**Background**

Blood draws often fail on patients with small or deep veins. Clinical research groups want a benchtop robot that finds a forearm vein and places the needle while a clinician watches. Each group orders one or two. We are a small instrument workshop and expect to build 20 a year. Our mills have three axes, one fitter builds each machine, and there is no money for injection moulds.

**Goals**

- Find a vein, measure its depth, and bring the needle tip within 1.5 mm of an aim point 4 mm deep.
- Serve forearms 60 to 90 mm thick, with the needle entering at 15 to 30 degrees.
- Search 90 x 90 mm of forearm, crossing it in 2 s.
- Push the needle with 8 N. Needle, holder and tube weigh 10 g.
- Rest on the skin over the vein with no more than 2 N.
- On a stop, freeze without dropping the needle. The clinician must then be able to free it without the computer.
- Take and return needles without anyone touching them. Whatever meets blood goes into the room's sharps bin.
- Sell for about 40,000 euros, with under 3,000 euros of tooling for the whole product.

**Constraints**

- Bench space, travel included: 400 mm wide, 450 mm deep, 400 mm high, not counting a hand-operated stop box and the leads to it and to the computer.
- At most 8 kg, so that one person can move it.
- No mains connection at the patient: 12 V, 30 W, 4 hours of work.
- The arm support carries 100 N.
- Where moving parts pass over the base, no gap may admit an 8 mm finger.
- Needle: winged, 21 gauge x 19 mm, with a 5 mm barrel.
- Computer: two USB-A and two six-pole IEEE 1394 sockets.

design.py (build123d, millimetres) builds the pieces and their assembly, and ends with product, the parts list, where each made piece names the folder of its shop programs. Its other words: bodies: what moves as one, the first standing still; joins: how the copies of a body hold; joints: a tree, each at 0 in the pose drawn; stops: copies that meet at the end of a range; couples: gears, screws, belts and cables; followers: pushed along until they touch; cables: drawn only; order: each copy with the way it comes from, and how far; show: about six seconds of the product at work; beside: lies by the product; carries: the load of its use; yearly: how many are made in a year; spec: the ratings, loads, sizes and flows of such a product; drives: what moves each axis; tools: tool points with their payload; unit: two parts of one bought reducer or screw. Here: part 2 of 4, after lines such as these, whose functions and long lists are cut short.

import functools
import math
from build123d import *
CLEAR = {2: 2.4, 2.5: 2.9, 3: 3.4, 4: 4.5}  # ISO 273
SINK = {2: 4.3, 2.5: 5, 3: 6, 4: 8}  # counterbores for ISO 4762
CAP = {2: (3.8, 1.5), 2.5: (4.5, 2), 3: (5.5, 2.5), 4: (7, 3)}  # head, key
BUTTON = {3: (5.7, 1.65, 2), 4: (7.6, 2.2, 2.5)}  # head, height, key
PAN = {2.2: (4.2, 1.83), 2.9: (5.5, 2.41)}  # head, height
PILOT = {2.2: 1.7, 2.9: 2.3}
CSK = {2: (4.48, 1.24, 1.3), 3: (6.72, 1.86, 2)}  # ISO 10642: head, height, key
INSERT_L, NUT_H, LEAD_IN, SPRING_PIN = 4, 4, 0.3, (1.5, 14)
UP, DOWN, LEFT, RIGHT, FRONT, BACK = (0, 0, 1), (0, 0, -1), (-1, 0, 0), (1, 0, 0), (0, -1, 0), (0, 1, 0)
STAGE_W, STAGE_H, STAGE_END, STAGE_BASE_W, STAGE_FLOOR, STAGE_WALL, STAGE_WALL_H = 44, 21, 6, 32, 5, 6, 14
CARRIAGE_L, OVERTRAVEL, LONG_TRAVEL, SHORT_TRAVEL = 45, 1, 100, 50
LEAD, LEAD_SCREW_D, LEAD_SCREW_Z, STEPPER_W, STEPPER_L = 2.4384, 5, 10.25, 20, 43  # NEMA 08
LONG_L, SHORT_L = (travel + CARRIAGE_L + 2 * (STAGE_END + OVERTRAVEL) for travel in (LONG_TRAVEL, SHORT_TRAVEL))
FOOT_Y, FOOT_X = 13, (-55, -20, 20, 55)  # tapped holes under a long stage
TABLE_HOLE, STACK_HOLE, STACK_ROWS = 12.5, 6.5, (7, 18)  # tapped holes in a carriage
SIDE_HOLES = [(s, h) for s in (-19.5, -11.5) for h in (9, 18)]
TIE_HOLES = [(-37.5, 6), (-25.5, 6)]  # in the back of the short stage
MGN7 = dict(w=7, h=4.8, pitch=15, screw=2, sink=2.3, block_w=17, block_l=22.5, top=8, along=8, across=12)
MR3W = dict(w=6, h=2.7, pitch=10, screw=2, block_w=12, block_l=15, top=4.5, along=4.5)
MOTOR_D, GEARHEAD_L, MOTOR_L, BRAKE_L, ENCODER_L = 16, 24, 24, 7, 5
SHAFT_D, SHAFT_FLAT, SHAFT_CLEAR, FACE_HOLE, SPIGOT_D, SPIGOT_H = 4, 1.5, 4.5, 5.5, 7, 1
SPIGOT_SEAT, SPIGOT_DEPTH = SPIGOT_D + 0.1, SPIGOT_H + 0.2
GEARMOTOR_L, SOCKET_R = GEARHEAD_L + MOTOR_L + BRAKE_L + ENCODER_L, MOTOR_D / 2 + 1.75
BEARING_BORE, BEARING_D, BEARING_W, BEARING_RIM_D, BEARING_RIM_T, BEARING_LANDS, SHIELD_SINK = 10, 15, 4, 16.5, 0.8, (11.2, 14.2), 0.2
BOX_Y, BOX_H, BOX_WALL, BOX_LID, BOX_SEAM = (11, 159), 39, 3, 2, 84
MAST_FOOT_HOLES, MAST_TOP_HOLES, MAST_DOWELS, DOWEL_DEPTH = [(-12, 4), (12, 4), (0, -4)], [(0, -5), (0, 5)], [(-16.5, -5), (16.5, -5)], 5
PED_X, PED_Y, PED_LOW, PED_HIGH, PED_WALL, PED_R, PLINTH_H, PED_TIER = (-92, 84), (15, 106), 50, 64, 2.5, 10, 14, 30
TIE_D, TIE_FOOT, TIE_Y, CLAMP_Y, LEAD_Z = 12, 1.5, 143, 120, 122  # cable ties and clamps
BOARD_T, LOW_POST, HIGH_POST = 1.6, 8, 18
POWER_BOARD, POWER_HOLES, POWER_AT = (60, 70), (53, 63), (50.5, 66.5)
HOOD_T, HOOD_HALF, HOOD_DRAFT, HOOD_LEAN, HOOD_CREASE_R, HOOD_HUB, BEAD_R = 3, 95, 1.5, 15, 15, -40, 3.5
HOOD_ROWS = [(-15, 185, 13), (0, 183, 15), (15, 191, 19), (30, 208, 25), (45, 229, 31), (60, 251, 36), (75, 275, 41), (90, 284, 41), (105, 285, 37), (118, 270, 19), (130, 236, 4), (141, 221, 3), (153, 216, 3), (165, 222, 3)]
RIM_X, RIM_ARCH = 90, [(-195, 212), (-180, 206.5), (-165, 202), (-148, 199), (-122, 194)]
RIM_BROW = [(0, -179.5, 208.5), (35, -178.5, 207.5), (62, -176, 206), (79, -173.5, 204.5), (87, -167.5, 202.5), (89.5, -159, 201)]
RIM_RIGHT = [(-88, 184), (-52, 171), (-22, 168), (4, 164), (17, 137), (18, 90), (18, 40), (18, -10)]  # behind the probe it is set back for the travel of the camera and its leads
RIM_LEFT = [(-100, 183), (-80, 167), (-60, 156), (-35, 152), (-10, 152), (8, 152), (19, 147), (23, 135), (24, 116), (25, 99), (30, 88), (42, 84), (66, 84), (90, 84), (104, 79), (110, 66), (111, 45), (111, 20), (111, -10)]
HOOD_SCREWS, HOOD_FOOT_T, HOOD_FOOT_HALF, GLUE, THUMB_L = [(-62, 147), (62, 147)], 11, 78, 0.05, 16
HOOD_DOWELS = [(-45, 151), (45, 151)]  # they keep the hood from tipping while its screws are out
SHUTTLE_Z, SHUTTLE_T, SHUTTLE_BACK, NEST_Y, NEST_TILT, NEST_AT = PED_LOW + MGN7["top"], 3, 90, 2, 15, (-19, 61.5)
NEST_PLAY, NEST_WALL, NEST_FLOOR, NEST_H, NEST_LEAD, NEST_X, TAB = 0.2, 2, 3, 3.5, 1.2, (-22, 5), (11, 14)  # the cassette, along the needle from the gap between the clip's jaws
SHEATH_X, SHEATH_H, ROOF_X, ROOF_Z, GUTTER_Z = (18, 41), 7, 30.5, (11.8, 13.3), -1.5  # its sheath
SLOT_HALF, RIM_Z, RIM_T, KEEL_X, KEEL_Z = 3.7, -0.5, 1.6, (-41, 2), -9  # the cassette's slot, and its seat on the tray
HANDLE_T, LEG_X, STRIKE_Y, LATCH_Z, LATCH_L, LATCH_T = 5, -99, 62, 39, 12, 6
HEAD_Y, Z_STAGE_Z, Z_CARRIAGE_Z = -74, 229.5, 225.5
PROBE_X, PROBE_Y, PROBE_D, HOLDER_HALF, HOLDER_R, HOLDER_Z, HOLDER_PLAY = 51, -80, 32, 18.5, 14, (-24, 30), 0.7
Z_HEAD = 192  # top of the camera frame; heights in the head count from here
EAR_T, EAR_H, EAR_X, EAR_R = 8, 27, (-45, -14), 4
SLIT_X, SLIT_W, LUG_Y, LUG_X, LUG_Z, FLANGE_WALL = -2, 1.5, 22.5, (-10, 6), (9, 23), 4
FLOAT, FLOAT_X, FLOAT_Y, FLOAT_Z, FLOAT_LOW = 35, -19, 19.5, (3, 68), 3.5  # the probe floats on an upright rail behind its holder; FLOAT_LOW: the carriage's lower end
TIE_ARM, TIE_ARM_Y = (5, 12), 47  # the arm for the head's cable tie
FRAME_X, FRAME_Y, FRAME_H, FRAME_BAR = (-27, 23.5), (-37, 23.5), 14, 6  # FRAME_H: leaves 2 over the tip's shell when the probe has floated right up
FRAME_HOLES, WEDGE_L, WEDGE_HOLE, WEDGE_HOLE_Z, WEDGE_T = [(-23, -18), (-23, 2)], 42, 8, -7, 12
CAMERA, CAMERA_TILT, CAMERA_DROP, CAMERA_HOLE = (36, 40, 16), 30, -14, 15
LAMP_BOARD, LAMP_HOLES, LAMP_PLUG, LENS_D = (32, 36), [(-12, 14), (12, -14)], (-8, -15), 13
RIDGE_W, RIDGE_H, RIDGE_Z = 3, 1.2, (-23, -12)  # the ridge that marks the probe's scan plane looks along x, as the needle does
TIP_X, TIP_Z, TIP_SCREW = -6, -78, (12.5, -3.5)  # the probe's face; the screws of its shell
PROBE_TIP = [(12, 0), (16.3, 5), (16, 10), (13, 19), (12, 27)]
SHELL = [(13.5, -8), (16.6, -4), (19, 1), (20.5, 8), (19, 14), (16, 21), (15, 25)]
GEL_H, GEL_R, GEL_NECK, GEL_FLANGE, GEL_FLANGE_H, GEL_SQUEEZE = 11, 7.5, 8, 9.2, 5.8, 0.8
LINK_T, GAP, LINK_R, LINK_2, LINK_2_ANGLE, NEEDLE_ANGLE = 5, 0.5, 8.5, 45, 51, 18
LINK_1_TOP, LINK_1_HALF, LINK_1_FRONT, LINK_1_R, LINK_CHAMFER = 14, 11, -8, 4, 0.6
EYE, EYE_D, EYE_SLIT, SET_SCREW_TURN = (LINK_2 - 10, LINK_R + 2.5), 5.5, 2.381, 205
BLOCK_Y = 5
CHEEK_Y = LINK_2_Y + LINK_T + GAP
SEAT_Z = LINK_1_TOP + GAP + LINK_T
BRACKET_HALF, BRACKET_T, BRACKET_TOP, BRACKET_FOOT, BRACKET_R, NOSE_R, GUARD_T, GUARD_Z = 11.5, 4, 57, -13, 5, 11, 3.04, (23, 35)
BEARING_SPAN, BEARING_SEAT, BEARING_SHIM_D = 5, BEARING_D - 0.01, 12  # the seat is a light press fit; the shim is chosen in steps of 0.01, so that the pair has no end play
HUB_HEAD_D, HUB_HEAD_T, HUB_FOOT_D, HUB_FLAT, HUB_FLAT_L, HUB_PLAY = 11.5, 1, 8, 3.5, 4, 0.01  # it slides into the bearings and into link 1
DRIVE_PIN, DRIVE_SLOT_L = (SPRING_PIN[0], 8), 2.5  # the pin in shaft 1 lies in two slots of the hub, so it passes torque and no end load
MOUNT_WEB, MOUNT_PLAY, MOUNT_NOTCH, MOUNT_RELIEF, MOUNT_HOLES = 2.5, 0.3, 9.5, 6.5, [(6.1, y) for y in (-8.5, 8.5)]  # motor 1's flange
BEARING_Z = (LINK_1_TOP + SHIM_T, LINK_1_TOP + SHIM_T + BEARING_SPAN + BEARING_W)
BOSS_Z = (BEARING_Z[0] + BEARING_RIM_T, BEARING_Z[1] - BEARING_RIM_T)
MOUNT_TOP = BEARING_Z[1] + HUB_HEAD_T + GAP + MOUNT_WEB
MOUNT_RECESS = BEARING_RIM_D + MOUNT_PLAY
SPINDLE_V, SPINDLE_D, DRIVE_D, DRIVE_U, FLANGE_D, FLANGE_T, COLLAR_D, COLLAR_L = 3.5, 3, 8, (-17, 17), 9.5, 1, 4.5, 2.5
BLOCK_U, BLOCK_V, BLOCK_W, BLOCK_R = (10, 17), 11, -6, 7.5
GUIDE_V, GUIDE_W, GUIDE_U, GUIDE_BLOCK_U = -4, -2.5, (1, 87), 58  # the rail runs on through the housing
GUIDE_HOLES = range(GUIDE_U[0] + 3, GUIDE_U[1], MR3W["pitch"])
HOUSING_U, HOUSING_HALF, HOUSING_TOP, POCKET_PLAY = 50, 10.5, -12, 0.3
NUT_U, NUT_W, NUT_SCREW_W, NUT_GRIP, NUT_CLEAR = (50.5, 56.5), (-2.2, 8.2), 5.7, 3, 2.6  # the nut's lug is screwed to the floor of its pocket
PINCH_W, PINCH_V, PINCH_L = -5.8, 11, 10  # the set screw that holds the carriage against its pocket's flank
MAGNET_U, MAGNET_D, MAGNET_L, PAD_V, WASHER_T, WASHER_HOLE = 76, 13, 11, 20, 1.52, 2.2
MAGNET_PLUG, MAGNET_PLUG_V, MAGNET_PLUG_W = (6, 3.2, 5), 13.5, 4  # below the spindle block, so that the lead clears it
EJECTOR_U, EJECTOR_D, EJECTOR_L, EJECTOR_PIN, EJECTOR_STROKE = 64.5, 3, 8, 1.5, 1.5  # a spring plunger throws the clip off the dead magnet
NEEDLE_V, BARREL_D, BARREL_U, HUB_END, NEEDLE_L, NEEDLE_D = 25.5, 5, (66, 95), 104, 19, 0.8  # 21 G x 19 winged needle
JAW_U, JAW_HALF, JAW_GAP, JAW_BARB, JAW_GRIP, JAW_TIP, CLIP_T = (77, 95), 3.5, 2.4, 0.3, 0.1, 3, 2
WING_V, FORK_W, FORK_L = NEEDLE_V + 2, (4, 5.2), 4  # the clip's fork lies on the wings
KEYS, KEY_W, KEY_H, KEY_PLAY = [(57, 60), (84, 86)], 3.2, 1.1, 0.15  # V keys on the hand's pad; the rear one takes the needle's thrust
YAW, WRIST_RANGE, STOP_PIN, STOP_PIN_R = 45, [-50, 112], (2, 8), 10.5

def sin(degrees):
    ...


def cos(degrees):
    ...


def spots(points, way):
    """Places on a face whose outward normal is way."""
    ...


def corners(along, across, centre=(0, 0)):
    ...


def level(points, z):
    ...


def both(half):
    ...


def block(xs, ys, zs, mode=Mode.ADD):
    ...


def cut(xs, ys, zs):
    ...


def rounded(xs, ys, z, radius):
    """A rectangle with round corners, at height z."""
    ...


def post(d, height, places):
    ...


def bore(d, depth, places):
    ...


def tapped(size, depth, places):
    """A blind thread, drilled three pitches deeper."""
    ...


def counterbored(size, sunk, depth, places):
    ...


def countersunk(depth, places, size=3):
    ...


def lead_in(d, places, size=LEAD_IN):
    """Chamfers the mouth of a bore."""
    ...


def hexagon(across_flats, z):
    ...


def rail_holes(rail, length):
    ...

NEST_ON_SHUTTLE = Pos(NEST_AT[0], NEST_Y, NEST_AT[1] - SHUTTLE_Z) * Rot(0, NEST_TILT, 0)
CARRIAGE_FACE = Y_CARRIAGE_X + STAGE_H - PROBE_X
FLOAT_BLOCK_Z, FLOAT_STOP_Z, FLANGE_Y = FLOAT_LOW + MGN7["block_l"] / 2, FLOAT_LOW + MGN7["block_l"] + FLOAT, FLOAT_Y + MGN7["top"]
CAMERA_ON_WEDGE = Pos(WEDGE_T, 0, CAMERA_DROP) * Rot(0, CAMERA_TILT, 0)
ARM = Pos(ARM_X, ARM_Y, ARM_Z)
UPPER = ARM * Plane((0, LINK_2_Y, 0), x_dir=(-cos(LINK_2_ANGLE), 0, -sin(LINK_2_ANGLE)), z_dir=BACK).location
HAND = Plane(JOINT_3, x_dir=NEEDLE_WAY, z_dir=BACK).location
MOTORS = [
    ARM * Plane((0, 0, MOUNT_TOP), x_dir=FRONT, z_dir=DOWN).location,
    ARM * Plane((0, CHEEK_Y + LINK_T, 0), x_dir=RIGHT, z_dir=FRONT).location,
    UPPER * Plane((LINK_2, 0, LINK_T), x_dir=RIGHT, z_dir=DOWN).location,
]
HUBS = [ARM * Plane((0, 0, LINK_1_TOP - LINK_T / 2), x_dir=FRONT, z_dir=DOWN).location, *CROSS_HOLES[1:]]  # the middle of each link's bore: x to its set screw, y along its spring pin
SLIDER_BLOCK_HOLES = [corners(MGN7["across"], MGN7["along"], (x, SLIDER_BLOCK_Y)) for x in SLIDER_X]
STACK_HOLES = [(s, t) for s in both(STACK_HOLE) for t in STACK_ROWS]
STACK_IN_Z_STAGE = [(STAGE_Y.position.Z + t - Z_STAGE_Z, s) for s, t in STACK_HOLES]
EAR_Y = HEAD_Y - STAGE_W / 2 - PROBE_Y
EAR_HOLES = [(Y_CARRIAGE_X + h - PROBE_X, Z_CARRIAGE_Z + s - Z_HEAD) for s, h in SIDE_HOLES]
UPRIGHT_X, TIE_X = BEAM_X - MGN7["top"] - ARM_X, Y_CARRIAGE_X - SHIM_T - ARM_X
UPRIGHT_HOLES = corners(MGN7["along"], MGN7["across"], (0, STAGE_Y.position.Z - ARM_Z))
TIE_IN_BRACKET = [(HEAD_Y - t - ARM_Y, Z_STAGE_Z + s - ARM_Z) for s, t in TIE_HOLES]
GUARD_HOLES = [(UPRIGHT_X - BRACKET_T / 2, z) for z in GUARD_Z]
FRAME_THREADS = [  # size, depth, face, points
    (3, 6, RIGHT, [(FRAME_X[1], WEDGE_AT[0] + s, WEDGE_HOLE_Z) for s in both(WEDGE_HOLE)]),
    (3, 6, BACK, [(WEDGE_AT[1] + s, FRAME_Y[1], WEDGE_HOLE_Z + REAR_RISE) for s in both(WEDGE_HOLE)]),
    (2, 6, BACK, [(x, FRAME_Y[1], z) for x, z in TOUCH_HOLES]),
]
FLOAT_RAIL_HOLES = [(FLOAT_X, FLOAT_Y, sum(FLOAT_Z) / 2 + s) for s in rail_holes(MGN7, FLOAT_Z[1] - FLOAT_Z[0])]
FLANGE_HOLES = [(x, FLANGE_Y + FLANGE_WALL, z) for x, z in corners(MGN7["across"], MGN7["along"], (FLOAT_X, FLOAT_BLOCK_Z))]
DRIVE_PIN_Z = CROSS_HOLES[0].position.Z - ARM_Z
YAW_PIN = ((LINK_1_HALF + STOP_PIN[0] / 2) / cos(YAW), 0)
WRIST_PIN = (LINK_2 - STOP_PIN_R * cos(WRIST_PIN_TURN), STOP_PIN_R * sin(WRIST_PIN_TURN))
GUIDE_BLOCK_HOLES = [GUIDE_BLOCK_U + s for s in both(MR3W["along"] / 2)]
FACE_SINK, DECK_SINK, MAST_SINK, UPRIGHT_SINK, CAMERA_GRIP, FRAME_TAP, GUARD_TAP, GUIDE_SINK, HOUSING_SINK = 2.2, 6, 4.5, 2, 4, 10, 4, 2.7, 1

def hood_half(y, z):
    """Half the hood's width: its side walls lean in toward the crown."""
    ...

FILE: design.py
@functools.cache
def hood_body(inset):
    """The helmet as a solid, lofted through sections that fan out from the hub; the last rows are skirt, which is trimmed off."""
    with BuildPart() as body:
        for angle, crown, rise in HOOD_ROWS:
            crease = crown - rise - inset * (HOOD_HALF - rise) / (HOOD_HALF + rise)
            (x0, r0), (x1, r1) = ((hood_half(HOOD_HUB + r * cos(angle), r * sin(angle)) - inset, r) for r in (8 - inset, crease))
            with BuildSketch(Plane((0, HOOD_HUB, 0), x_dir=RIGHT, z_dir=(0, -sin(angle), cos(angle)))) as section:
                with BuildLine():
                    Polyline((-x1, r1), (-x0, r0), (x0, r0), (x1, r1))
                    ThreePointArc((x1, r1), (0, crown - inset), (-x1, r1))
                make_face()
                fillet(section.vertices().group_by(Axis.Y)[-1], HOOD_CREASE_R - inset)
        loft()
    return body.part


def rim_sections(count):
    """Planes square to the hood's rim, from its left foot over the brow to its right foot."""
    left, right = ([(side * (hood_half(y, z) - HOOD_T / 2), y, z) for y, z in RIM_ARCH[-2:] + rim] for side, rim in ((-1, RIM_LEFT), (1, RIM_RIGHT)))
    rim = Edge.make_spline([Vector(p) for p in left[::-1] + [(-x, y, z) for x, y, z in RIM_BROW[:0:-1]] + RIM_BROW + right])
    across, planes = Vector(RIGHT), []
    for k in range(count + 1):
        way = rim % (k / count)
        across = (across - way * across.dot(way)).normalized()
        planes.append(Plane(rim @ (k / count), across, way))
    return planes


def rim_line(side):
    """The rim of one side, from the brow to the foot, as it lies in that side's wall."""
    return [Vector(side * RIM_X, y, z) for y, z in RIM_ARCH + {1: RIM_RIGHT, -1: RIM_LEFT}[side]]


def trim_way(side):
    """Each side is cut away square to the other wall, on which the hood lies meanwhile."""
    return side * cos(HOOD_DRAFT) * Vector(RIGHT) - sin(HOOD_DRAFT) * Vector(0, sin(HOOD_LEAN), cos(HOOD_LEAN))


@functools.cache
def make_hood():
    with BuildPart() as hood:
        add(hood_body(0))
        add(hood_body(HOOD_T), mode=Mode.SUBTRACT)
        split(bisect_by=Plane.XY)
        for side in (-1, 1):  # the cut-away sides
            rim = [(p.Y, p.Z) for p in rim_line(side)]
            with BuildSketch(Plane.YZ.offset(side * RIM_X)) as waste:
                with BuildLine():
                    Spline(rim)
                    Polyline(rim[-1], (rim[-1][0], -60), (-300, -60), (-300, rim[0][1]), rim[0])
                make_face()
            extrude(waste.sketch.moved(Pos(-trim_way(side) * RIM_X / cos(HOOD_DRAFT))), 2 * RIM_X, dir=trim_way(side), mode=Mode.SUBTRACT)
    return hood.part


def make_hood_foot():
    """Glued on the hood's back, where a hand reaches its two thumb screws."""
    with BuildPart() as foot:
        extrude(rounded(both(HOOD_FOOT_HALF), (CLAMP_Y, BOX_Y[1] - 1), 0, 4), HOOD_FOOT_T)
        add(hood_body(-GLUE), mode=Mode.SUBTRACT)
        bore(CLEAR[4], HOOD_FOOT_T, level(HOOD_SCREWS, HOOD_FOOT_T))
        bore(4.3, HOOD_FOOT_T, level(HOOD_DOWELS, HOOD_FOOT_T))
        lead_in(4.3, spots(level(HOOD_DOWELS, 0), DOWN), 0.8)
    return foot.part


def make_edge_trim():
    # a formed sheet can't have a rolled rim, so a slotted cord is pushed on its edge
    planes = rim_sections(96)
    with BuildPart() as trim:
        for first in range(0, 96, 12):
            for plane in planes[first : first + 13]:
                with BuildSketch(plane):
                    Circle(BEAD_R)
            loft()
        split(bisect_by=Plane.XY)
        add(make_hood(), mode=Mode.SUBTRACT)
    return trim.part


# ================================================================ reloader; z from the top of its two carriages
def funnel(plane, half, floor, top, lead):
    """The section of an open slot, with a lead-in on each side."""
    side = [(half, floor), (half, top - lead), (half + lead, top), (half + lead, top + 1)]
    with BuildSketch(plane) as section:
        Polygon(*side, *[(-y, z) for y, z in side[::-1]], align=None)
    return section.sketch


def make_needle_cassette():
    """Used once: a needle comes in it, in its clip, and goes back into it, so no blood reaches the tray. It is lifted out by its tab and dropped whole in the room's sharps bin.
    The point lies under a roof. Turned round, the clip's fork and the wings land on the nest's walls."""
    half, (start, end), (under, over) = SLOT_HALF + NEST_WALL, SHEATH_X, ROOF_Z
    with BuildPart() as cassette:
        with BuildSketch(Plane.XZ):  # the sheath's sloping mouth leads the wings back into their place
            sheath = [(end, -NEST_FLOOR), (end, over - 1), (end - 1, over), (ROOF_X, over), (ROOF_X - 5, SHEATH_H), (start + 3, SHEATH_H), (start, 3), (start, RIM_Z)]
            Polygon((NEST_X[0], -NEST_FLOOR), *sheath, (NEST_X[1], RIM_Z), (NEST_X[1], NEST_H), (NEST_X[0], NEST_H), align=None)
        extrude(amount=half, both=True)
        extrude(funnel(Plane.YZ.offset(NEST_X[0]), SLOT_HALF, 0, NEST_H, NEST_LEAD), NEST_X[1] - NEST_X[0], dir=RIGHT, mode=Mode.SUBTRACT)
        cut((NEST_X[1], ROOF_X), both(SLOT_HALF), (GUTTER_Z, over))
        with BuildSketch(Plane.YZ.offset(ROOF_X)):  # the room under the roof
            side = [(SLOT_HALF, GUTTER_Z), (SLOT_HALF, under - SLOT_HALF + 1), (1, under)]
            Polygon(*side, *[(-y, z) for y, z in side[::-1]], align=None)
        extrude(amount=end - NEST_WALL - ROOF_X, mode=Mode.SUBTRACT)
        for side in (-1, 1):  # wedges in the gap between the clip's jaws place it along the nest; they lean with the hand's swing
            with BuildSketch(Plane.XZ.offset(side * (BARREL_D / 2 + 0.2))):
                Polygon((-1, -1), (1, -1), (1, 1.5), (0.7, 2.3), (-0.1, 2.3), (-1, 0), align=None)
            extrude(amount=side * 1.5)
        extrude(rounded((NEST_X[0], NEST_X[0] + TAB[0]), (-half - TAB[1], 0), -NEST_FLOOR, 2), NEST_FLOOR + RIM_Z)
    return cassette.part


def make_reloader_tray():
    """Brings a cassette forward to the arm, on a seat that slopes as the arm comes down on it."""
    seat = SLOT_HALF + NEST_WALL + NEST_PLAY
    bar_y, start = [NEST_Y + y for y in both(seat + RIM_T)], NEST_X[0] - NEST_PLAY
    with BuildPart() as tray:
        block((-67, -34), (NEST_Y, SHUTTLE_BACK), (0, SHUTTLE_T))
        extrude(rounded((-88, -60), (62, SHUTTLE_BACK), 0, 2), SHUTTLE_T)
        extrude(rounded((-70, NEST_AT[0]), bar_y, 0, 1.5), 9)
        with BuildSketch(Plane.XZ.offset(-NEST_Y)):  # a keel carries the seat
            Polygon((KEEL_X[0], 9), (KEEL_X[0] + 8, 1), (KEEL_X[0] + 16, KEEL_Z), (KEEL_X[1], KEEL_Z), (KEEL_X[1], 9), align=None)
        extrude(amount=seat + RIM_T, both=True)
        extrude(funnel(Plane(NEST_ON_SHUTTLE * Plane.YZ.offset(start).location), seat, -NEST_FLOOR, RIM_Z, 0.6), SHEATH_X[1] - start, dir=Plane(NEST_ON_SHUTTLE).x_dir, mode=Mode.SUBTRACT)
        with Locations(NEST_ON_SHUTTLE):
            cut((start, SHEATH_X[1]), both(seat + RIM_T + 1), (RIM_Z, 2 * ROOF_Z[1]))
            cut((start, NEST_X[0] + TAB[0] + NEST_PLAY), (-seat - RIM_T - 1, 0), (-NEST_FLOOR, 0))  # the tab's notch places the cassette along the seat
        for x in (-64, -47):  # ribs along the plate behind the seat
            block((x - 2, x + 2), (bar_y[1] - 1, 66), (1, 7))
        extrude(rounded((-66, -42), (56, 66), 1, 1.5), 9)
        with BuildSketch(Plane.XZ.offset(-SHUTTLE_BACK)) as hoop:
            with Locations((-50, 7)):
                Rectangle(34, 12)
            fillet(hoop.vertices().group_by(Axis.Y)[-1], 5)
        extrude(amount=5)
        bore(CLEAR[2], SHUTTLE_T, level(SLIDER_BLOCK_HOLES[0] + SLIDER_BLOCK_HOLES[1], SHUTTLE_T))
    return tray.part


def make_reloader_handle():
    with BuildPart() as handle:
        with BuildSketch(Plane.XZ.offset(-32)):
            with BuildLine():
                ThreePointArc((-97, 11), (-113, 10), (-127, 4.5))
                Polyline((-127, 4.5), (-127, 2), (-126, 1), (-97, 1), (-97, 11))
            make_face()
        extrude(amount=-40)
        with BuildSketch(Plane.XZ.offset(-35)):  # finger hollow
            with BuildLine():
                ThreePointArc((-102, 8), (-113, 7), (-123, 2.5))
                Polyline((-123, 2.5), (-123, 0), (-102, 0), (-102, 8))
            make_face()
        extrude(amount=-34, mode=Mode.SUBTRACT)
        extrude(rounded((LEG_X - 1, -68.5), (32, 84), SHUTTLE_T, 2), HANDLE_T)
        block((LEG_X - 3, LEG_X), (38, 72), (-35, 4))
        latch_z = LATCH_Z - SHUTTLE_Z
        block((LEG_X - 1, PED_X[0] - 0.5), (STRIKE_Y, STRIKE_Y + 8), (latch_z - 5, latch_z + 5))
        bore(PILOT[2.2], 7, spots([(PED_X[0] - 3.5, STRIKE_Y, latch_z)], FRONT))
        bore(2.5, 3, spots([(LEG_X - 3, y, -30) for y in (43, 67)], LEFT))
        counterbored(2, HANDLE_T - 3, HANDLE_T, level(SLIDER_BLOCK_HOLES[0], SHUTTLE_T + HANDLE_T))
    return handle.part


# ================================================================ imaging head; origin on the probe's axis
def holder_plan(more, z):
    return rounded(both(HOLDER_HALF + more), both(HOLDER_HALF + more), z, HOLDER_R + more)


def make_head_bracket():
    """Screwed to the Z carriage; it carries the camera frame, and on a post the probe's rail, which lies against a shoulder."""
    rail_x, arm_x, top = [FLOAT_X + x for x in both(MGN7["w"] / 2)], (CARRIAGE_FACE, CARRIAGE_FACE + TIE_ARM[0]), FLOAT_STOP_Z + TIE_ARM[1]
    with BuildPart() as bracket:
        with BuildSketch() as ear:
            with Locations((sum(EAR_X) / 2, EAR_Y - EAR_T / 2)):
                Rectangle(EAR_X[1] - EAR_X[0], EAR_T)
            fillet(ear.vertices().group_by(Axis.X)[-1].sort_by(Axis.Y)[0], EAR_R)
            fillet(ear.vertices().group_by(Axis.X)[0], 2)
        extrude(amount=EAR_H)
        block((CARRIAGE_FACE, rail_x[1]), (EAR_Y, FLOAT_Y), (0, EAR_H))
        block((CARRIAGE_FACE, rail_x[1] + 0.5), (10, FLOAT_Y), (0, top))
        block((CARRIAGE_FACE, rail_x[0]), (FLOAT_Y, FLOAT_Y + 1), FLOAT_Z)
        block(arm_x, (FLOAT_Y, TIE_ARM_Y), (FLOAT_STOP_Z, top))  # also the carriage's upper stop
        extrude(holder_plan(HOLDER_PLAY, 0), top, mode=Mode.SUBTRACT)
        cut((EAR_X[0], CARRIAGE_FACE), (EAR_Y - 0.6, EAR_Y), (0, Z_CARRIAGE_Z - CARRIAGE_L / 2 - Z_HEAD))  # passes the stage's end plate
        counterbored(3, 3, EAR_T, spots([(x, EAR_Y - EAR_T, z) for x, z in EAR_HOLES], FRONT))
        bore(CLEAR[4], EAR_H, level(FRAME_HOLES, EAR_H))
        bore(3, INSERT_L + 1, spots(FLOAT_RAIL_HOLES, BACK))
    return bracket.part


def make_probe_holder():
    """A slit at the rear draws it shut round the probe. It hangs on the camera frame and is free to rise on its rail, so that the skin bears only its weight with the probe's, 1.7 N."""
    flange_z = [FLOAT_BLOCK_Z + z for z in both(MGN7["block_l"] / 2 - 0.5)]
    with BuildPart() as holder:
        extrude(holder_plan(0, HOLDER_Z[0]), HOLDER_Z[1] - HOLDER_Z[0])
        fillet(holder.edges().group_by(Axis.Z)[-1], 1)
        block(LUG_X, (12, FLANGE_Y), (3, HOLDER_Z[1] - 2))
        block(LUG_X, (12, FRAME_Y[1] - 1), (0, 3))  # the foot that it hangs by
        block((FLOAT_X - MGN7["block_w"] / 2, SLIT_X), (FLANGE_Y, FLANGE_Y + FLANGE_WALL), flange_z)
        bore(PROBE_D + 0.1, HOLDER_Z[1] - HOLDER_Z[0], [(0, 0, HOLDER_Z[1])])
        lead_in(PROBE_D + 0.1, spots([(0, 0, HOLDER_Z[0])], DOWN), 0.8)
        cut((0, HOLDER_HALF), both(RIDGE_W / 2 + 0.1), (HOLDER_Z[0], RIDGE_Z[1]))  # the keyway turns the scan plane onto the needle, and its end sets the probe's height
        cut((SLIT_X - SLIT_W / 2, SLIT_X + SLIT_W / 2), (0, FLANGE_Y + FLANGE_WALL), HOLDER_Z)
        bore(CLEAR[3], LUG_X[1] - LUG_X[0], spots([(LUG_X[1], LUG_Y, z) for z in LUG_Z], RIGHT))
        bore(4, INSERT_L + 0.3, spots([(LUG_X[0], LUG_Y, z) for z in LUG_Z], LEFT))
        bore(CLEAR[2], FLANGE_WALL, spots(FLANGE_HOLES, BACK))
        bore(2.5, 5, spots([(x, -HOLDER_HALF, z) for x in (-3, 3.5) for z in (-3, 8, 19)], FRONT))
    return holder.part


def make_camera_frame():
    with BuildPart() as frame:
        block(FRAME_X, FRAME_Y, (-FRAME_H, 0))
        inside = HOLDER_HALF + HOLDER_PLAY
        extrude(rounded(both(inside), (FRAME_Y[0] + FRAME_BAR, inside), -FRAME_H, 5), FRAME_H, mode=Mode.SUBTRACT)
        tapped(4, FRAME_TAP, level(FRAME_HOLES, 0))
        for size, depth, outward, points in FRAME_THREADS:
            tapped(size, depth, spots(points, outward))
    return frame.part


def camera_screw_places():
    return [CAMERA_ON_WEDGE * place for place in spots([(-CAMERA_GRIP, y, -CAMERA[2] / 2 + 2) for y in both(CAMERA_HOLE)], LEFT)]


def make_camera_wedge():
    """Holds a camera at its tilt."""
    face = CAMERA[2] - 3
    foot = (WEDGE_T - face * sin(CAMERA_TILT), CAMERA_DROP - face * cos(CAMERA_TILT))
    with BuildPart() as wedge:
        with BuildSketch(Plane.XZ):
            Polygon((0, 0), (0, foot[1] + foot[0] * math.tan(math.radians(CAMERA_TILT))), foot, (WEDGE_T, CAMERA_DROP), (WEDGE_T, -3), (WEDGE_T - 3, 0), align=None)
        extrude(amount=WEDGE_L / 2, both=True)
        bore(CLEAR[3], WEDGE_T, spots([(WEDGE_T, y, WEDGE_HOLE_Z) for y in both(WEDGE_HOLE)], RIGHT))
        counterbored(2.5, 10, 10 + CAMERA_GRIP, [place * Pos(0, 0, 10) for place in camera_screw_places()])
    return wedge.part


def make_lamp_board():
    with BuildPart() as board:
        extrude(rounded(both(LAMP_BOARD[0] / 2), both(LAMP_BOARD[1] / 2), 0, 2), BOARD_T)
        bore(LENS_D + 1, BOARD_T, [(0, 0, BOARD_T)])
        bore(2.2, BOARD_T, level(LAMP_HOLES, BOARD_T))
    return board.part


def make_power_board():
    with BuildPart() as board:
        extrude(rounded(both(POWER_BOARD[0] / 2), both(POWER_BOARD[1] / 2), 0, 2), BOARD_T)
        bore(2.7, BOARD_T, level(corners(*POWER_HOLES), BOARD_T))
    return board.part

def tip_shell(side):
    """Half of the shell round the probe's tip; side -1 is the front. Each patient's gel pad is pushed in behind its lip by hand."""
    lip, groove, ledge = GEL_NECK + 0.4, GEL_FLANGE + 0.4, GEL_SQUEEZE - GEL_FLANGE_H
    with BuildPart() as shell:
        with BuildSketch(Plane.XZ):
            with BuildLine():
                Spline(SHELL)
                inner = [(r + 0.15, z) for r, z in PROBE_TIP]
                Spline(inner)
                Polyline(SHELL[0], (groove, SHELL[0][1]), (lip, ledge - 1), (lip, ledge), (groove, ledge), (groove, 0), inner[0])
                Polyline(inner[-1], (SHELL[-1][0], inner[-1][1]), SHELL[-1])
            make_face()
        revolve(axis=Axis((0, 0, 0), (0, 0, side)), revolution_arc=180)
        holes = [(x, 0, TIP_SCREW[1]) for x in both(TIP_SCREW[0])]
        if side > 0:
            bore(PILOT[2.2], 7, spots(holes, FRONT))
        else:
            counterbored(2, 17, 20, [place * Pos(0, 0, 20) for place in spots(holes, FRONT)])
            for x, y, z in holes:  # the heads' seats run out to the side
                cut(sorted((x, 2 * x)), (-20, -3), (z - SINK[2] / 2, z + SINK[2] / 2))
            with BuildSketch(Plane.XZ):  # window
                with Locations((0, 10)):
                    RectangleRounded(17, 8, 3.5)
            extrude(amount=25, mode=Mode.SUBTRACT)
    return shell.part


def make_front_tip_shell():
    return tip_shell(-1)


def make_rear_tip_shell():
    return tip_shell(1)


# ================================================================ needle arm
def motor_seat(place):
    """Takes a gearhead on the face at place, whose z points into the piece: spigot, shaft and two sunk face screws."""
    bore(SPIGOT_SEAT, SPIGOT_DEPTH, [place * Rot(180, 0, 0)])
    lead_in(SPIGOT_SEAT, [place * Rot(180, 0, 0)])
    bore(SHAFT_CLEAR, LINK_T, [place * Pos(0, 0, LINK_T)])
    counterbored(2, FACE_SINK, LINK_T, [place * Pos(x, 0, LINK_T) for x in both(FACE_HOLE)])


def shaft_hub(hub, d=SHAFT_D):
    """Takes a gearhead's shaft, or the yaw hub's foot. A spring pin through both carries the torque and the link's weight; a set screw on the flat takes up the bore's play."""
    mouth = hub * Plane((0, 0, -LINK_T / 2), z_dir=DOWN).location
    bore(d, LINK_T, [mouth])
    lead_in(d, [mouth])
    bore(2, LINK_1_HALF, [hub * place for place in spots([(LINK_1_HALF, 0, 0)], RIGHT)])
    bore(SPRING_PIN[0], 2 * LINK_1_HALF, [hub * place for place in spots([(0, LINK_1_HALF, 0)], BACK)])


def bracket_side():
    under, upright, leg = SEAT_Z - LINK_T, UPRIGHT_X - BRACKET_T, TIE_X - BRACKET_T
    with BuildSketch(Plane.XZ) as side:
        Polygon((-BRACKET_HALF, under), (leg, under), (leg, BRACKET_FOOT), (TIE_X, BRACKET_FOOT), (TIE_X, SEAT_Z), (UPRIGHT_X, SEAT_Z), (UPRIGHT_X, BRACKET_TOP), (upright, BRACKET_TOP), (upright, BOSS_Z[1]), (-BRACKET_HALF, BOSS_Z[1]), align=None)
        fillet([v for v in side.vertices() if min(math.dist((v.X, v.Y), root) for root in ((leg, under), (UPRIGHT_X, SEAT_Z))) < 0.01], BRACKET_R)
    return side.sketch


def make_arm_bracket():
    """Hangs joint 1's bearings and motor on the rail's carriage, and ties it under the beam to the back of the Z stage."""
    with BuildPart() as bracket:
        extrude(bracket_side(), BRACKET_HALF, both=True)
        fillet(bracket.edges().filter_by(Axis.Z).group_by(Axis.X)[0], NOSE_R)
        cut(both(BRACKET_HALF), both(BRACKET_HALF), (SEAT_Z - LINK_T, BOSS_Z[0]))  # room for the lower bearing's flange
        bore(BEARING_SEAT, BOSS_Z[1] - BOSS_Z[0], [(0, 0, BOSS_Z[1])])
        lead_in(BEARING_SEAT, spots([(0, 0, BOSS_Z[0])], DOWN) + spots([(0, 0, BOSS_Z[1])], UP))
        counterbored(2, FACE_SINK, BOSS_Z[1] - BOSS_Z[0], spots(level(MOUNT_HOLES, BOSS_Z[0]), DOWN))
        counterbored(2, UPRIGHT_SINK, BRACKET_T, spots([(UPRIGHT_X - BRACKET_T, y, z) for y, z in UPRIGHT_HOLES], LEFT))
        bore(CLEAR[3], BRACKET_T, spots([(TIE_X, y, z) for y, z in TIE_IN_BRACKET], RIGHT))
        tapped(2, GUARD_TAP, spots([(x, -BRACKET_HALF, z) for x, z in GUARD_HOLES], FRONT))
        bore(STOP_PIN[0], LINK_T + 1, level([YAW_PIN], SEAT_Z + 1))
    return bracket.part


def make_motor_flange():
    """Holds motor 1 over the bearings. Its screws are tightened last, when the hub has centred the gearhead's shaft."""
    back, under = UPRIGHT_X - BRACKET_T - MOUNT_PLAY, MOUNT_TOP - MOUNT_WEB
    with BuildPart() as flange:
        with BuildSketch(Plane.XY.offset(BOSS_Z[1])):
            with BuildLine():
                Polyline((0, NOSE_R), (back, NOSE_R), (back, -NOSE_R), (0, -NOSE_R))
                ThreePointArc((0, -NOSE_R), (-NOSE_R, 0), (0, NOSE_R))
            make_face()
        extrude(amount=MOUNT_TOP - BOSS_Z[1])
        bore(MOUNT_RECESS, under - BOSS_Z[1], [(0, 0, under)])
        cut((0, back), both(MOUNT_NOTCH / 2), (BOSS_Z[1], under))
        bore(MOUNT_RELIEF, under - BOSS_Z[1], [(0, y, under) for y in both(FACE_HOLE)])  # room for the countersink
        bore(SPIGOT_SEAT, SPIGOT_DEPTH, [(0, 0, MOUNT_TOP)])
        lead_in(SPIGOT_SEAT, [(0, 0, MOUNT_TOP)])
        bore(SHAFT_CLEAR, MOUNT_WEB, [(0, 0, MOUNT_TOP)])
        countersunk(MOUNT_WEB, spots([(0, y, under) for y in both(FACE_HOLE)], DOWN), 2)
        bore(2, MOUNT_TOP - BOSS_Z[1], level(MOUNT_HOLES, MOUNT_TOP))
    return flange.part


def hub_profile():
    """Radius and height of the yaw hub's outside, from its foot to its head."""
    foot, journal, head = (HUB_FOOT_D - HUB_PLAY) / 2, (BEARING_BORE - HUB_PLAY) / 2, HUB_HEAD_D / 2
    low, step, seat = LINK_1_TOP - LINK_T, BEARING_Z[0] + LEAD_IN, BEARING_Z[1]
    return [(foot - LEAD_IN, low), (foot, low + LEAD_IN), (foot, step), (journal - LEAD_IN, step), (journal, step + LEAD_IN), (journal, seat), (head, seat), (head, seat + HUB_HEAD_T)]


def drive_slot():
    with BuildSketch(Plane((0, 0, DRIVE_PIN_Z), x_dir=UP, z_dir=RIGHT)) as slot:
        SlotOverall(DRIVE_SLOT_L, DRIVE_PIN[0])
    return slot.sketch


def make_yaw_hub():
    """Hangs by its head in joint 1's bearings; link 1 is pinned to its foot, and shaft 1 stands in its bore."""
    outside = hub_profile()
    low, top = outside[0][1], outside[-1][1]
    with BuildPart() as hub:
        with BuildSketch(Plane.XZ):
            Polygon((SHAFT_D / 2, low), *outside, (SHAFT_D / 2, top), align=None)
        revolve(axis=Axis.Z)
        lead_in(SHAFT_D, [(0, 0, top)])
        extrude(drive_slot(), BEARING_BORE / 2, both=True, mode=Mode.SUBTRACT)
        cut(both(HUB_FOOT_D / 2), (-HUB_FOOT_D / 2, -HUB_FLAT), (low, low + HUB_FLAT_L))
        bore(SPRING_PIN[0], HUB_FOOT_D, spots([(HUB_FOOT_D / 2, 0, low + LINK_T / 2)], RIGHT))
    return hub.part


def make_motor_guard():
    low, high, edge = SEAT_Z, GUARD_Z[1] + 6, UPRIGHT_X + 3
    with BuildPart() as guard:
        with BuildSketch():
            with BuildLine():
                Polyline((0, high), (edge, high), (edge, low), (0, low))
                ThreePointArc((0, low), (-MOTOR_D / 2, (low + high) / 2), (0, high))
            make_face()
        extrude(amount=GUARD_T)
        bore(CLEAR[2], GUARD_T, level(GUARD_HOLES, GUARD_T))
    return guard.part


def make_link_1():
    under = LINK_1_TOP - LINK_T
    with BuildPart() as link:
        with BuildSketch(Plane.XZ.offset(-CHEEK_Y)):
            with BuildLine():
                left = Vector(-LINK_R * cos(14), -LINK_R * sin(14))
                Polyline(left, (-LINK_1_HALF, under), (LINK_1_HALF, under), (-left.X, left.Y))
                ThreePointArc(left, (0, -LINK_R), (-left.X, left.Y))
            make_face()
        extrude(amount=-LINK_T)
        block(both(LINK_1_HALF), (LINK_1_FRONT, CHEEK_Y + LINK_T), (under, LINK_1_TOP))
        fillet(link.edges().filter_by(Axis.Z).group_by(Axis.Y)[0], LINK_1_R)
        motor_seat(ARM.inverse() * MOTORS[1])
        shaft_hub(ARM.inverse() * HUBS[0], HUB_FOOT_D)
    return link.part


def link_2_outline():
    with BuildSketch() as outline:
        with Locations((LINK_2 / 2, 0)):
            SlotCenterToCenter(LINK_2, 2 * LINK_R)
        with Locations((EYE[0], LINK_R + 1)):  # eye for the leads to the hand
            RectangleRounded(10, 12, 1.5)
        fillet([v for v in outline.vertices() if abs(v.Y - LINK_R) < 0.01 and 0 < v.X < LINK_2 - 1], 2.5)
    return outline.sketch


def make_link_2():
    with BuildPart() as link:
        extrude(link_2_outline(), LINK_T)
        chamfer(link.edges().group_by(Axis.Z)[0], LINK_CHAMFER)
        motor_seat(UPPER.inverse() * MOTORS[2])
        shaft_hub(UPPER.inverse() * HUBS[1])
        bore(STOP_PIN[0], LINK_T, level([WRIST_PIN], LINK_T))
        bore(EYE_D, LINK_T, level([EYE], LINK_T))
        cut([EYE[0] + x for x in both(EYE_SLIT / 2)], (EYE[1], 2 * LINK_R), (0, LINK_T))  # the leads are laid in from the side
    return link.part


def make_spindle_block():
    """On shaft 3; holds the spindle drive and the guide rail."""
    back, shoulder = BLOCK_Y + LINK_T, GUIDE_V + MR3W["w"] / 2 + 0.1
    with BuildPart() as spindle:
        with BuildSketch(Plane.XY.offset(BLOCK_Y)):
            with BuildLine():
                Polyline((0, -BLOCK_R), (BLOCK_U[1], -BLOCK_R), (BLOCK_U[1], BLOCK_V), (BLOCK_U[0], BLOCK_V), (-BLOCK_R * sin(20), BLOCK_R * cos(20)))
                ThreePointArc((-BLOCK_R * sin(20), BLOCK_R * cos(20)), (-BLOCK_R, 0), (0, -BLOCK_R))
            make_face()
        extrude(amount=LINK_T)
        with BuildSketch(Plane.XY.offset(GUIDE_W)) as seat:
            Polygon((1, -BLOCK_R), (BLOCK_U[1], -BLOCK_R), (BLOCK_U[1], BLOCK_V), (BLOCK_U[0], BLOCK_V), (BLOCK_U[0], shoulder), (3.5, shoulder), (1, shoulder - 2.5), align=None)
            fillet([v for v in seat.vertices() if abs(v.X - BLOCK_U[0]) + abs(v.Y - shoulder) < 0.01], 1.8)
        extrude(amount=BLOCK_Y - GUIDE_W)
        block(BLOCK_U, (shoulder, BLOCK_V), (BLOCK_W, GUIDE_W))
        bore(DRIVE_D, BLOCK_U[1] - BLOCK_U[0] + 2, spots([(BLOCK_U[1], SPINDLE_V, 0)], RIGHT))
        lead_in(DRIVE_D, spots([(BLOCK_U[1], SPINDLE_V, 0)], RIGHT))
        shaft_hub(HAND.inverse() * HUBS[2])
        bore(2, BLOCK_V - SPINDLE_V, spots([(sum(BLOCK_U) / 2, BLOCK_V, 0)], BACK))
        counterbored(2, GUIDE_SINK, back - GUIDE_W, [(u, GUIDE_V, back) for u in GUIDE_HOLES[:2]])
    return spindle.part


def key_section(u, depth):
    """The V of a key on the hand's pad, or of its groove in the clip."""
    with BuildSketch(Plane.YZ.offset(u)) as section:
        Polygon((PAD_V, -KEY_W / 2), (PAD_V + depth, depth - KEY_W / 2), (PAD_V + depth, KEY_W / 2 - depth), (PAD_V, KEY_W / 2), align=None)
    return section.sketch


def socket_pocket(start, end, vs, ws, lead=0.5):
    """A rectangular pocket along the needle, with a lead-in."""
    cut((start, end), vs, ws)
    with BuildSketch(Plane.YZ.offset(start)) as rim:
        with Locations((sum(vs) / 2, sum(ws) / 2)):
            Rectangle(vs[1] - vs[0] + 2 * lead, ws[1] - ws[0] + 2 * lead)
    extrude(rim.sketch, lead, dir=RIGHT, taper=45, mode=Mode.SUBTRACT)


def make_hand_housing():
    """The end effector: rides on the guide and the nut, and holds the electromagnet. It is fitted dry, and comes off after four screws."""
    u, belly = HOUSING_U, PAD_V - 3
    block_end, block_w = GUIDE_BLOCK_U + MR3W["block_l"] / 2, (GUIDE_W - MR3W["top"], GUIDE_W - 0.8)
    with BuildPart() as housing:
        with BuildSketch() as side:
            with BuildLine():
                Polyline((u + 39, belly), (u, belly), (u, HOUSING_TOP), (u + 17, HOUSING_TOP))
                Spline((u + 17, HOUSING_TOP), (u + 32, -6), (u + 39, 10), tangents=((1, 0), (0, 1)))
                Line((u + 39, 10), (u + 39, belly))
            make_face()
            fillet(side.vertices().group_by(Axis.Y)[-1], 4)
        extrude(amount=HOUSING_HALF, both=True)
        fillet([e for e in housing.faces().filter_by(Axis.Z).edges() if e.center().X > u + 0.1], 2.5)
        with BuildSketch(Plane.XZ.offset(-PAD_V)):  # the pad that the clip lies on
            with Locations((MAGNET_U - 1.5, 0)):
                RectangleRounded(23, 17, 4)
        extrude(amount=5)
        block((KEYS[0][0] - 2, MAGNET_U), (belly - 1, PAD_V), both(JAW_HALF))  # and the rib under its heel
        for start, end in KEYS:
            extrude(key_section(start, KEY_H), end - start, dir=RIGHT)
        # the magnet is glued in with a clip on it as the gauge, so that its face meets the washer as the keys seat
        bore(MAGNET_D + 0.3, MAGNET_L + WASHER_T + 0.3, spots([(MAGNET_U, PAD_V, 0)], BACK))
        bore(MAGNET_D + 1, WASHER_T, spots([(MAGNET_U, PAD_V, 0)], BACK))
        lead_in(MAGNET_D + 1, spots([(MAGNET_U, PAD_V, 0)], BACK), 0.7)
        bore(EJECTOR_D + 0.1, EJECTOR_L, spots([(EJECTOR_U, PAD_V, 0)], BACK))
        # a set screw holds the carriage against the pocket's upper flank, which sets the keys parallel to the rail and spares its two screws the shear
        socket_pocket(u, block_end + POCKET_PLAY, (GUIDE_V - MR3W["block_w"] / 2, GUIDE_V + MR3W["block_w"] / 2 + POCKET_PLAY), block_w)
        cut((u, u + 45), [GUIDE_V + s for s in both(MR3W["w"] / 2 + 0.4)], (GUIDE_W - MR3W["h"] - 0.4, GUIDE_W + 0.4))
        for d, floor in ((SINK[2], PINCH_V), (3, PINCH_V - INSERT_L - 0.3), (CLEAR[2], GUIDE_V + MR3W["block_w"] / 2)):
            bore(d, belly - floor, spots([(GUIDE_BLOCK_U, belly, PINCH_W)], BACK))
        # the nut finds its own place on the spindle with the hand drawn back, and is screwed tight there from the nose
        socket_pocket(u, NUT_U[1], [SPINDLE_V + s for s in both(3 + POCKET_PLAY)], (NUT_W[0] - POCKET_PLAY, NUT_W[1] + POCKET_PLAY))
        bore(NUT_CLEAR, NUT_GRIP, spots([(NUT_U[1], SPINDLE_V, NUT_SCREW_W)], LEFT))
        bore(SINK[2], 35, spots([(NUT_U[1] + NUT_GRIP, SPINDLE_V, NUT_SCREW_W)], LEFT))
        bore(COLLAR_D + 0.6, 45, spots([(u, SPINDLE_V, 0)], LEFT))
        cut((u, u + MAGNET_PLUG[0]), [MAGNET_PLUG_V + s for s in both(MAGNET_PLUG[1] / 2 + 0.1)], [MAGNET_PLUG_W + s for s in both(MAGNET_PLUG[2] / 2 + 0.1)])
        bore(2.5, MAGNET_U - u, spots([(u, MAGNET_PLUG_V, MAGNET_PLUG_W)], LEFT))  # the magnet's leads
        counterbored(2, HOUSING_SINK, HOUSING_HALF + block_w[0], spots([(s, GUIDE_V, -HOUSING_HALF) for s in GUIDE_BLOCK_HOLES], DOWN))
        cut(GUIDE_BLOCK_HOLES, (GUIDE_V - 1.5, GUIDE_V + 1.5), (-HOUSING_HALF, HOUSING_SINK - HOUSING_HALF))
    return housing.part


def make_needle_clip():
    """Snaps round the needle's barrel, and keeps the bevel up by a fork on the wings. The thrust would tip it off the magnet, so a long heel bears on the hand."""
    floor, mouth, tip, fork = PAD_V + CLIP_T, BARREL_D / 2 - JAW_BARB, NEEDLE_V + JAW_TIP, JAW_U[1] - FORK_L
    with BuildPart() as clip:
        with BuildSketch(Plane.XZ.offset(-PAD_V)):
            with Locations((MAGNET_U, 0)):
                Circle(MAGNET_D / 2)
        extrude(amount=-CLIP_T)
        block((KEYS[0][0] - 1, JAW_U[1]), (PAD_V, floor), both(JAW_HALF))
        with BuildSketch():  # a cradle stiffens the heel, and ends behind the barrel's collar
            Polygon((KEYS[0][0] - 1, floor), (JAW_U[0] - 2, floor), (JAW_U[0] - 2, NEEDLE_V), (BARREL_U[0] + 4, NEEDLE_V), align=None)
        extrude(amount=JAW_HALF, both=True)
        bore(BARREL_D + 0.2, JAW_U[0], spots([(JAW_U[0] - 2, NEEDLE_V, 0)], RIGHT))
        with BuildSketch(Plane.YZ.offset(JAW_U[0])):
            with Locations(((floor + tip) / 2, 0)):
                Rectangle(tip - floor, 2 * JAW_HALF)
            with Locations((NEEDLE_V, 0)):
                Circle((BARREL_D - JAW_GRIP) / 2, mode=Mode.SUBTRACT)
            with Locations(*[((floor + NEEDLE_V) / 2, w) for w in both(BARREL_D / 2 - 0.5)]):  # leaves each jaw a leaf 1 thick
                Rectangle(NEEDLE_V - floor, 1, mode=Mode.SUBTRACT)
            Polygon((NEEDLE_V, mouth), (NEEDLE_V, -mouth), (NEEDLE_V + 1.6, -mouth), (tip, -2.7), (tip, 2.7), (NEEDLE_V + 1.6, mouth), align=None, mode=Mode.SUBTRACT)
        extrude(amount=JAW_U[1] - JAW_U[0])
        cut([sum(JAW_U) / 2 + u for u in both(JAW_GAP / 2)], (floor, tip), both(JAW_HALF))
        block((fork, JAW_U[1]), (PAD_V, floor), both(FORK_W[1]))
        for side in (-1, 1):
            with BuildSketch(Plane.XY.offset(side * FORK_W[0])):
                Polygon((fork, PAD_V), (JAW_U[1], PAD_V), (JAW_U[1] + FORK_L, WING_V), (JAW_U[1] + 0.5, WING_V), (fork, floor), align=None)
            extrude(amount=side * (FORK_W[1] - FORK_W[0]))
        for start, end in ((KEYS[0][0] - 1, KEYS[0][1] + KEY_PLAY), (KEYS[1][0] - 2 * KEY_PLAY, JAW_U[1])):  # the front groove runs out, so that a freed clip is drawn straight back
            extrude(key_section(start, KEY_H + 0.2), end - start, dir=RIGHT, mode=Mode.SUBTRACT)
        post(WASHER_HOLE - 0.2, 1.3, spots([(MAGNET_U, PAD_V, 0)], FRONT))  # centres the washer
    return clip.part


def make_strike_washer():
    """Covers both of the magnet's poles."""
    with BuildPart() as washer:
        post(MAGNET_D, WASHER_T, [(0, 0, 0)])
        bore(WASHER_HOLE, WASHER_T, [(0, 0, WASHER_T)])
    return washer.part


# ================================================================ bought: fasteners
def key_socket(key, z, depth):
    extrude(hexagon(key, z), -depth, mode=Mode.SUBTRACT)


@functools.cache
def make_screw(name):
    """A standard screw by its name, such as ISO4762 M3x10."""
    standard, size = name.split()
    d, length = (float(v) for v in size.lstrip("M").split("x"))
    with BuildPart() as screw:
        post(d, length, [(0, 0, -length)])
        if standard == "TAPPING":
            post(*PAN[d], [(0, 0, 0)])
            chamfer(screw.edges().group_by(Axis.Z)[-1], d / 4)
            for xs, ys in ((both(d / 2), both(0.25)), (both(0.25), both(d / 2))):
                cut(xs, ys, (0.7, 3))
        elif standard == "ISO4762":
            post(CAP[d][0], d, [(0, 0, 0)])
            key_socket(CAP[d][1], d, d / 2)
        elif standard == "ISO7380":
            head, height, key = BUTTON[d]
            post(head, height, [(0, 0, 0)])
            fillet(screw.edges().group_by(Axis.Z)[-1], height * 0.8)
            key_socket(key, height, height * 0.6)
        elif standard == "ISO10642":
            head, height, key = CSK[d]
            Cone(d / 2, head / 2, height, align=(Align.CENTER, Align.CENTER, Align.MAX))
            key_socket(key, 0, key * 0.65)
        else:
            key_socket(0.9, 0, 1)
    return screw.part


def make_ring(outer, inner, height, z=0):
    with BuildPart() as ring:
        post(outer, height, [(0, 0, z)])
        bore(inner, height, [(0, 0, z + height)])
    return ring.part


def make_pin(d, length):
    with BuildPart() as pin:
        post(d, length, [(0, 0, 0)])
        chamfer(pin.edges().filter_by(GeomType.CIRCLE), d / 10)
    return pin.part


def make_diamond_pin():
    """Its upper half is relieved toward the round dowel, so that it sets only the mast's angle."""
    with BuildPart() as pin:
        with BuildSketch(Plane.XY.offset(DOWEL_DEPTH)):
            Circle(2.99 / 2)
            Polygon((1.2, 0), (0, 2), (-1.2, 0), (0, -2), align=None, mode=Mode.INTERSECT)
        extrude(amount=DOWEL_DEPTH)
        post(3.015, DOWEL_DEPTH, [(0, 0, 0)])
        chamfer(pin.edges().group_by(Axis.Z)[0], LEAD_IN)
    return pin.part


def make_spring_pin(d, length):
    with BuildPart() as pin:
        post(d, length, [(0, 0, -length / 2)])
        chamfer(pin.edges().filter_by(GeomType.CIRCLE), 0.15)
        bore(0.6 * d, length, [(0, 0, length / 2)])
    return pin.part


def make_panel_nut(thread, across_flats):
    with BuildPart() as nut:
        extrude(hexagon(across_flats, 0), NUT_H)
        bore(thread, NUT_H, [(0, 0, NUT_H)])
    return nut.part


def make_standoff(height):
    with BuildPart() as standoff:
        extrude(hexagon(5, 0), height)
        post(2.5, 5, [(0, 0, -5)])
        bore(2.5, 5, [(0, 0, height)])
    return standoff.part


def make_thumb_screw():
    with BuildPart() as screw:
        post(4, THUMB_L, [(0, 0, -THUMB_L)])
        post(8, 9, [(0, 0, 0)])
        extrude(rounded(both(7), both(3), 9, 2), 5)
    return screw.part


def make_door_screw():
    with BuildPart() as screw:
        post(3, 8, [(0, 0, -8)])
        post(6, 5, [(0, 0, 0)])
        post(12, 2.5, [(0, 0, 5)])
        chamfer(screw.edges().group_by(Axis.Z)[-1], 0.4)
    return screw.part


# ================================================================ bought: stages and rails
def make_stage_body(length):
    half = length / 2
    with BuildPart() as body:
        block(both(half), both(STAGE_BASE_W / 2), (0, STAGE_WALL_H))
        cut(both(half), both(STAGE_BASE_W / 2 - STAGE_WALL), (STAGE_FLOOR, STAGE_WALL_H))
        for y in both(STAGE_BASE_W / 2):  # ball tracks
            cut(both(half), (y - 1, y + 1), (9.5, 12))
        for x0 in (-half, half - STAGE_END):
            block((x0, x0 + STAGE_END), both(STAGE_W / 2), (0, STAGE_H - 0.5))
        bore(3.1, length, spots([(-half, 0, LEAD_SCREW_Z)], LEFT))
        bore(7, 3, spots([(-half, 0, LEAD_SCREW_Z)], LEFT))
        bore(3, 3, spots([(-half, y, 12) for y in both(10)], LEFT))
        for x, way in ((-half, LEFT), (half, RIGHT)):  # the end plates' own screws
            heads = spots([(x, y, z) for y in both(19) for z in (3.5, 16.5)], way)
            bore(4.4, 2, heads)
            post(3.6, 1.6, [head * Pos(0, 0, -2) for head in heads])
        if length == LONG_L:
            bore(3, 8, spots([(x, y, 0) for x in FOOT_X for y in both(FOOT_Y)], DOWN))
        else:
            bore(3, STAGE_FLOOR, level(TIE_HOLES, STAGE_FLOOR))
            counterbored(3, 2, STAGE_FLOOR, level(STACK_IN_Z_STAGE, STAGE_FLOOR))
            block((half - 4, half), (12, 18), (STAGE_H - 1, STAGE_H + 4))  # the tab on its upper end plate
            bore(3, 2, spots([(STAGE_END / 2 - half, STAGE_W / 2, LEAD_SCREW_Z)], BACK))
    return body.part


def make_stage_carriage():
    span = both(CARRIAGE_L / 2)
    with BuildPart() as carriage:
        block(span, both(STAGE_W / 2), (4, STAGE_H))
        cut(span, both(STAGE_BASE_W / 2 + 0.05), (0, STAGE_WALL_H + 0.05))
        for y in both(STAGE_BASE_W / 2):
            block(span, (y - 0.95, y + 0.95), (9.55, 11.95))
        block(both(10), both(4.5), (6.5, STAGE_WALL_H + 1))  # the nut
        bore(LEAD_SCREW_D + 0.1, 20, spots([(10, 0, LEAD_SCREW_Z)], RIGHT))
        bore(3, 6, level(corners(2 * TABLE_HOLE, 2 * TABLE_HOLE) + STACK_HOLES, STAGE_H))
        bore(3, 5.8, spots([(s, STAGE_W / 2, h) for s, h in SIDE_HOLES], BACK))
    return carriage.part


def make_lead_screw(length):
    with BuildPart() as screw:
        post(3, length + 5, [(0, 0, -length / 2)])
        post(LEAD_SCREW_D, length - 2 * STAGE_END - 0.2, [(0, 0, STAGE_END + 0.1 - length / 2)])
    return screw.part


def make_stepper():
    with BuildPart() as motor:
        block(both(STEPPER_W / 2), both(STEPPER_W / 2), (0, STEPPER_L))
        chamfer(motor.edges().filter_by(Axis.Z), 0.8)
        bore(3.05, 5.1, spots([(0, 0, 0)], DOWN))
        bore(6, 1, [(0, 0, STEPPER_L)])
        with BuildSketch(Plane.XY.offset(8)):  # seam of its front cap
            Rectangle(STEPPER_W, STEPPER_W)
            RectangleRounded(STEPPER_W - 0.6, STEPPER_W - 0.6, 2, mode=Mode.SUBTRACT)
        extrude(amount=0.4, mode=Mode.SUBTRACT)
    return motor.part


def make_home_sensor():
    with BuildPart() as sensor:
        block((-8, 0), both(2), (0, 1.2))
    return sensor.part


def make_rail(rail, length):
    with BuildPart() as bar:
        block(both(length / 2), both(rail["w"] / 2), (0, rail["h"]))
        for y in both(rail["w"] / 2):
            cut(both(length / 2), (y - 0.4, y + 0.4), (rail["h"] - 2.4, rail["h"] - 1.2))
        counterbored(rail["screw"], rail["sink"], rail["h"], [(s, 0, rail["h"]) for s in rail_holes(rail, length)])
    return bar.part


def make_rail_block(rail):
    span = both(rail["block_l"] / 2)
    with BuildPart() as carriage:
        block(span, both(rail["block_w"] / 2), (rail["top"] / 5, rail["top"]))
        cut(span, both(rail["w"] / 2 + 0.04), (0, rail["h"] + 0.04))
        for y in both(rail["w"] / 2):
            block(span, (y - 0.36, y + 0.36), (rail["h"] - 2.36, rail["h"] - 1.24))
        bore(rail["screw"], rail["screw"] + 0.5, level(corners(rail["along"], rail["across"]), rail["top"]))
    return carriage.part


def make_guide_rail():
    with BuildPart() as rail:
        block(GUIDE_U, both(MR3W["w"] / 2), (-MR3W["h"], 0))
        for y in both(MR3W["w"] / 2):
            cut(GUIDE_U, (y - 0.3, y + 0.3), (-2.2, -1.4))
        bore(MR3W["screw"], MR3W["h"], [(u, 0, 0) for u in GUIDE_HOLES])
    return rail.part


def make_guide_block():
    span = both(MR3W["block_l"] / 2)
    with BuildPart() as carriage:
        block(span, both(MR3W["block_w"] / 2), (-MR3W["top"], -1))
        cut(span, both(MR3W["w"] / 2 + 0.03), (-MR3W["h"] - 0.03, 0))
        for y in both(MR3W["w"] / 2):
            block(span, (y - 0.27, y + 0.27), (-2.17, -1.43))
        bore(MR3W["screw"], MR3W["top"] - MR3W["h"], spots([(s, 0, -MR3W["top"]) for s in both(MR3W["along"] / 2)], DOWN))
    return carriage.part


# ================================================================ bought: motors and needle
def make_gearhead():
    with BuildPart() as gearhead:
        post(MOTOR_D, GEARHEAD_L, [(0, 0, -GEARHEAD_L)])
        with BuildSketch(Plane.XY.offset(-5)):  # seam of its flange
            Circle(MOTOR_D / 2)
            Circle(MOTOR_D / 2 - 0.2, mode=Mode.SUBTRACT)
        extrude(amount=0.4, mode=Mode.SUBTRACT)
        post(SPIGOT_D, SPIGOT_H, [(0, 0, 0)])
        bore(SHAFT_D + 0.02, 7.05, [(0, 0, SPIGOT_H)])
        bore(2, 4, [(x, 0, 0) for x in both(FACE_HOLE)])
    return gearhead.part


def make_motor():
    with BuildPart() as motor:
        post(MOTOR_D, MOTOR_L, [(0, 0, -GEARHEAD_L - MOTOR_L)])
        chamfer(motor.edges().filter_by(GeomType.CIRCLE), 0.4)
    return motor.part


def make_brake():
    with BuildPart() as brake:
        post(MOTOR_D, BRAKE_L, [(0, 0, ENCODER_L - GEARMOTOR_L)])
        chamfer(brake.edges().filter_by(GeomType.CIRCLE), 0.3)
    return brake.part


def make_encoder():
    """Its keyed socket, for motor, brake and encoder, looks along the motor."""
    with BuildPart() as encoder:
        post(MOTOR_D, ENCODER_L, [(0, 0, -GEARMOTOR_L)])
        post(5, 1, [(0, 0, -GEARMOTOR_L - 1)])
        block(both(5.5), (5, SOCKET_R + 1.75), (-GEARMOTOR_L, ENCODER_L - GEARMOTOR_L))
        with BuildSketch(Plane.XY.offset(ENCODER_L - 1 - GEARMOTOR_L)):  # the motor's solder tabs
            SlotOverall(27, 2.6)
            with Locations(*[(x, 0) for x in both(12)]):
                Circle(0.6, mode=Mode.SUBTRACT)
        extrude(amount=0.5)
    return encoder.part


def make_output_shaft():
    with BuildPart() as shaft:
        post(SHAFT_D - 0.02, 2 * LINK_T + GAP + 6, [(0, 0, -6)])
        chamfer(shaft.edges().group_by(Axis.Z)[-1], 0.3)
        cut((SHAFT_FLAT, SHAFT_D), both(SHAFT_D), (3, 12))
        bore(SPRING_PIN[0], SHAFT_D, spots([(0, SHAFT_D / 2, 1.5 * LINK_T + GAP)], BACK))
    return shaft.part


def make_bearing_outer_ring():
    with BuildPart() as ring:
        post(BEARING_D, BEARING_W, [(0, 0, 0)])
        post(BEARING_RIM_D, BEARING_RIM_T, [(0, 0, 0)])
        bore(BEARING_LANDS[0] + 0.04, BEARING_W, [(0, 0, BEARING_W)])
        bore(BEARING_LANDS[1], SHIELD_SINK, spots([(0, 0, 0)], DOWN) + spots([(0, 0, BEARING_W)], UP))
    return ring.part
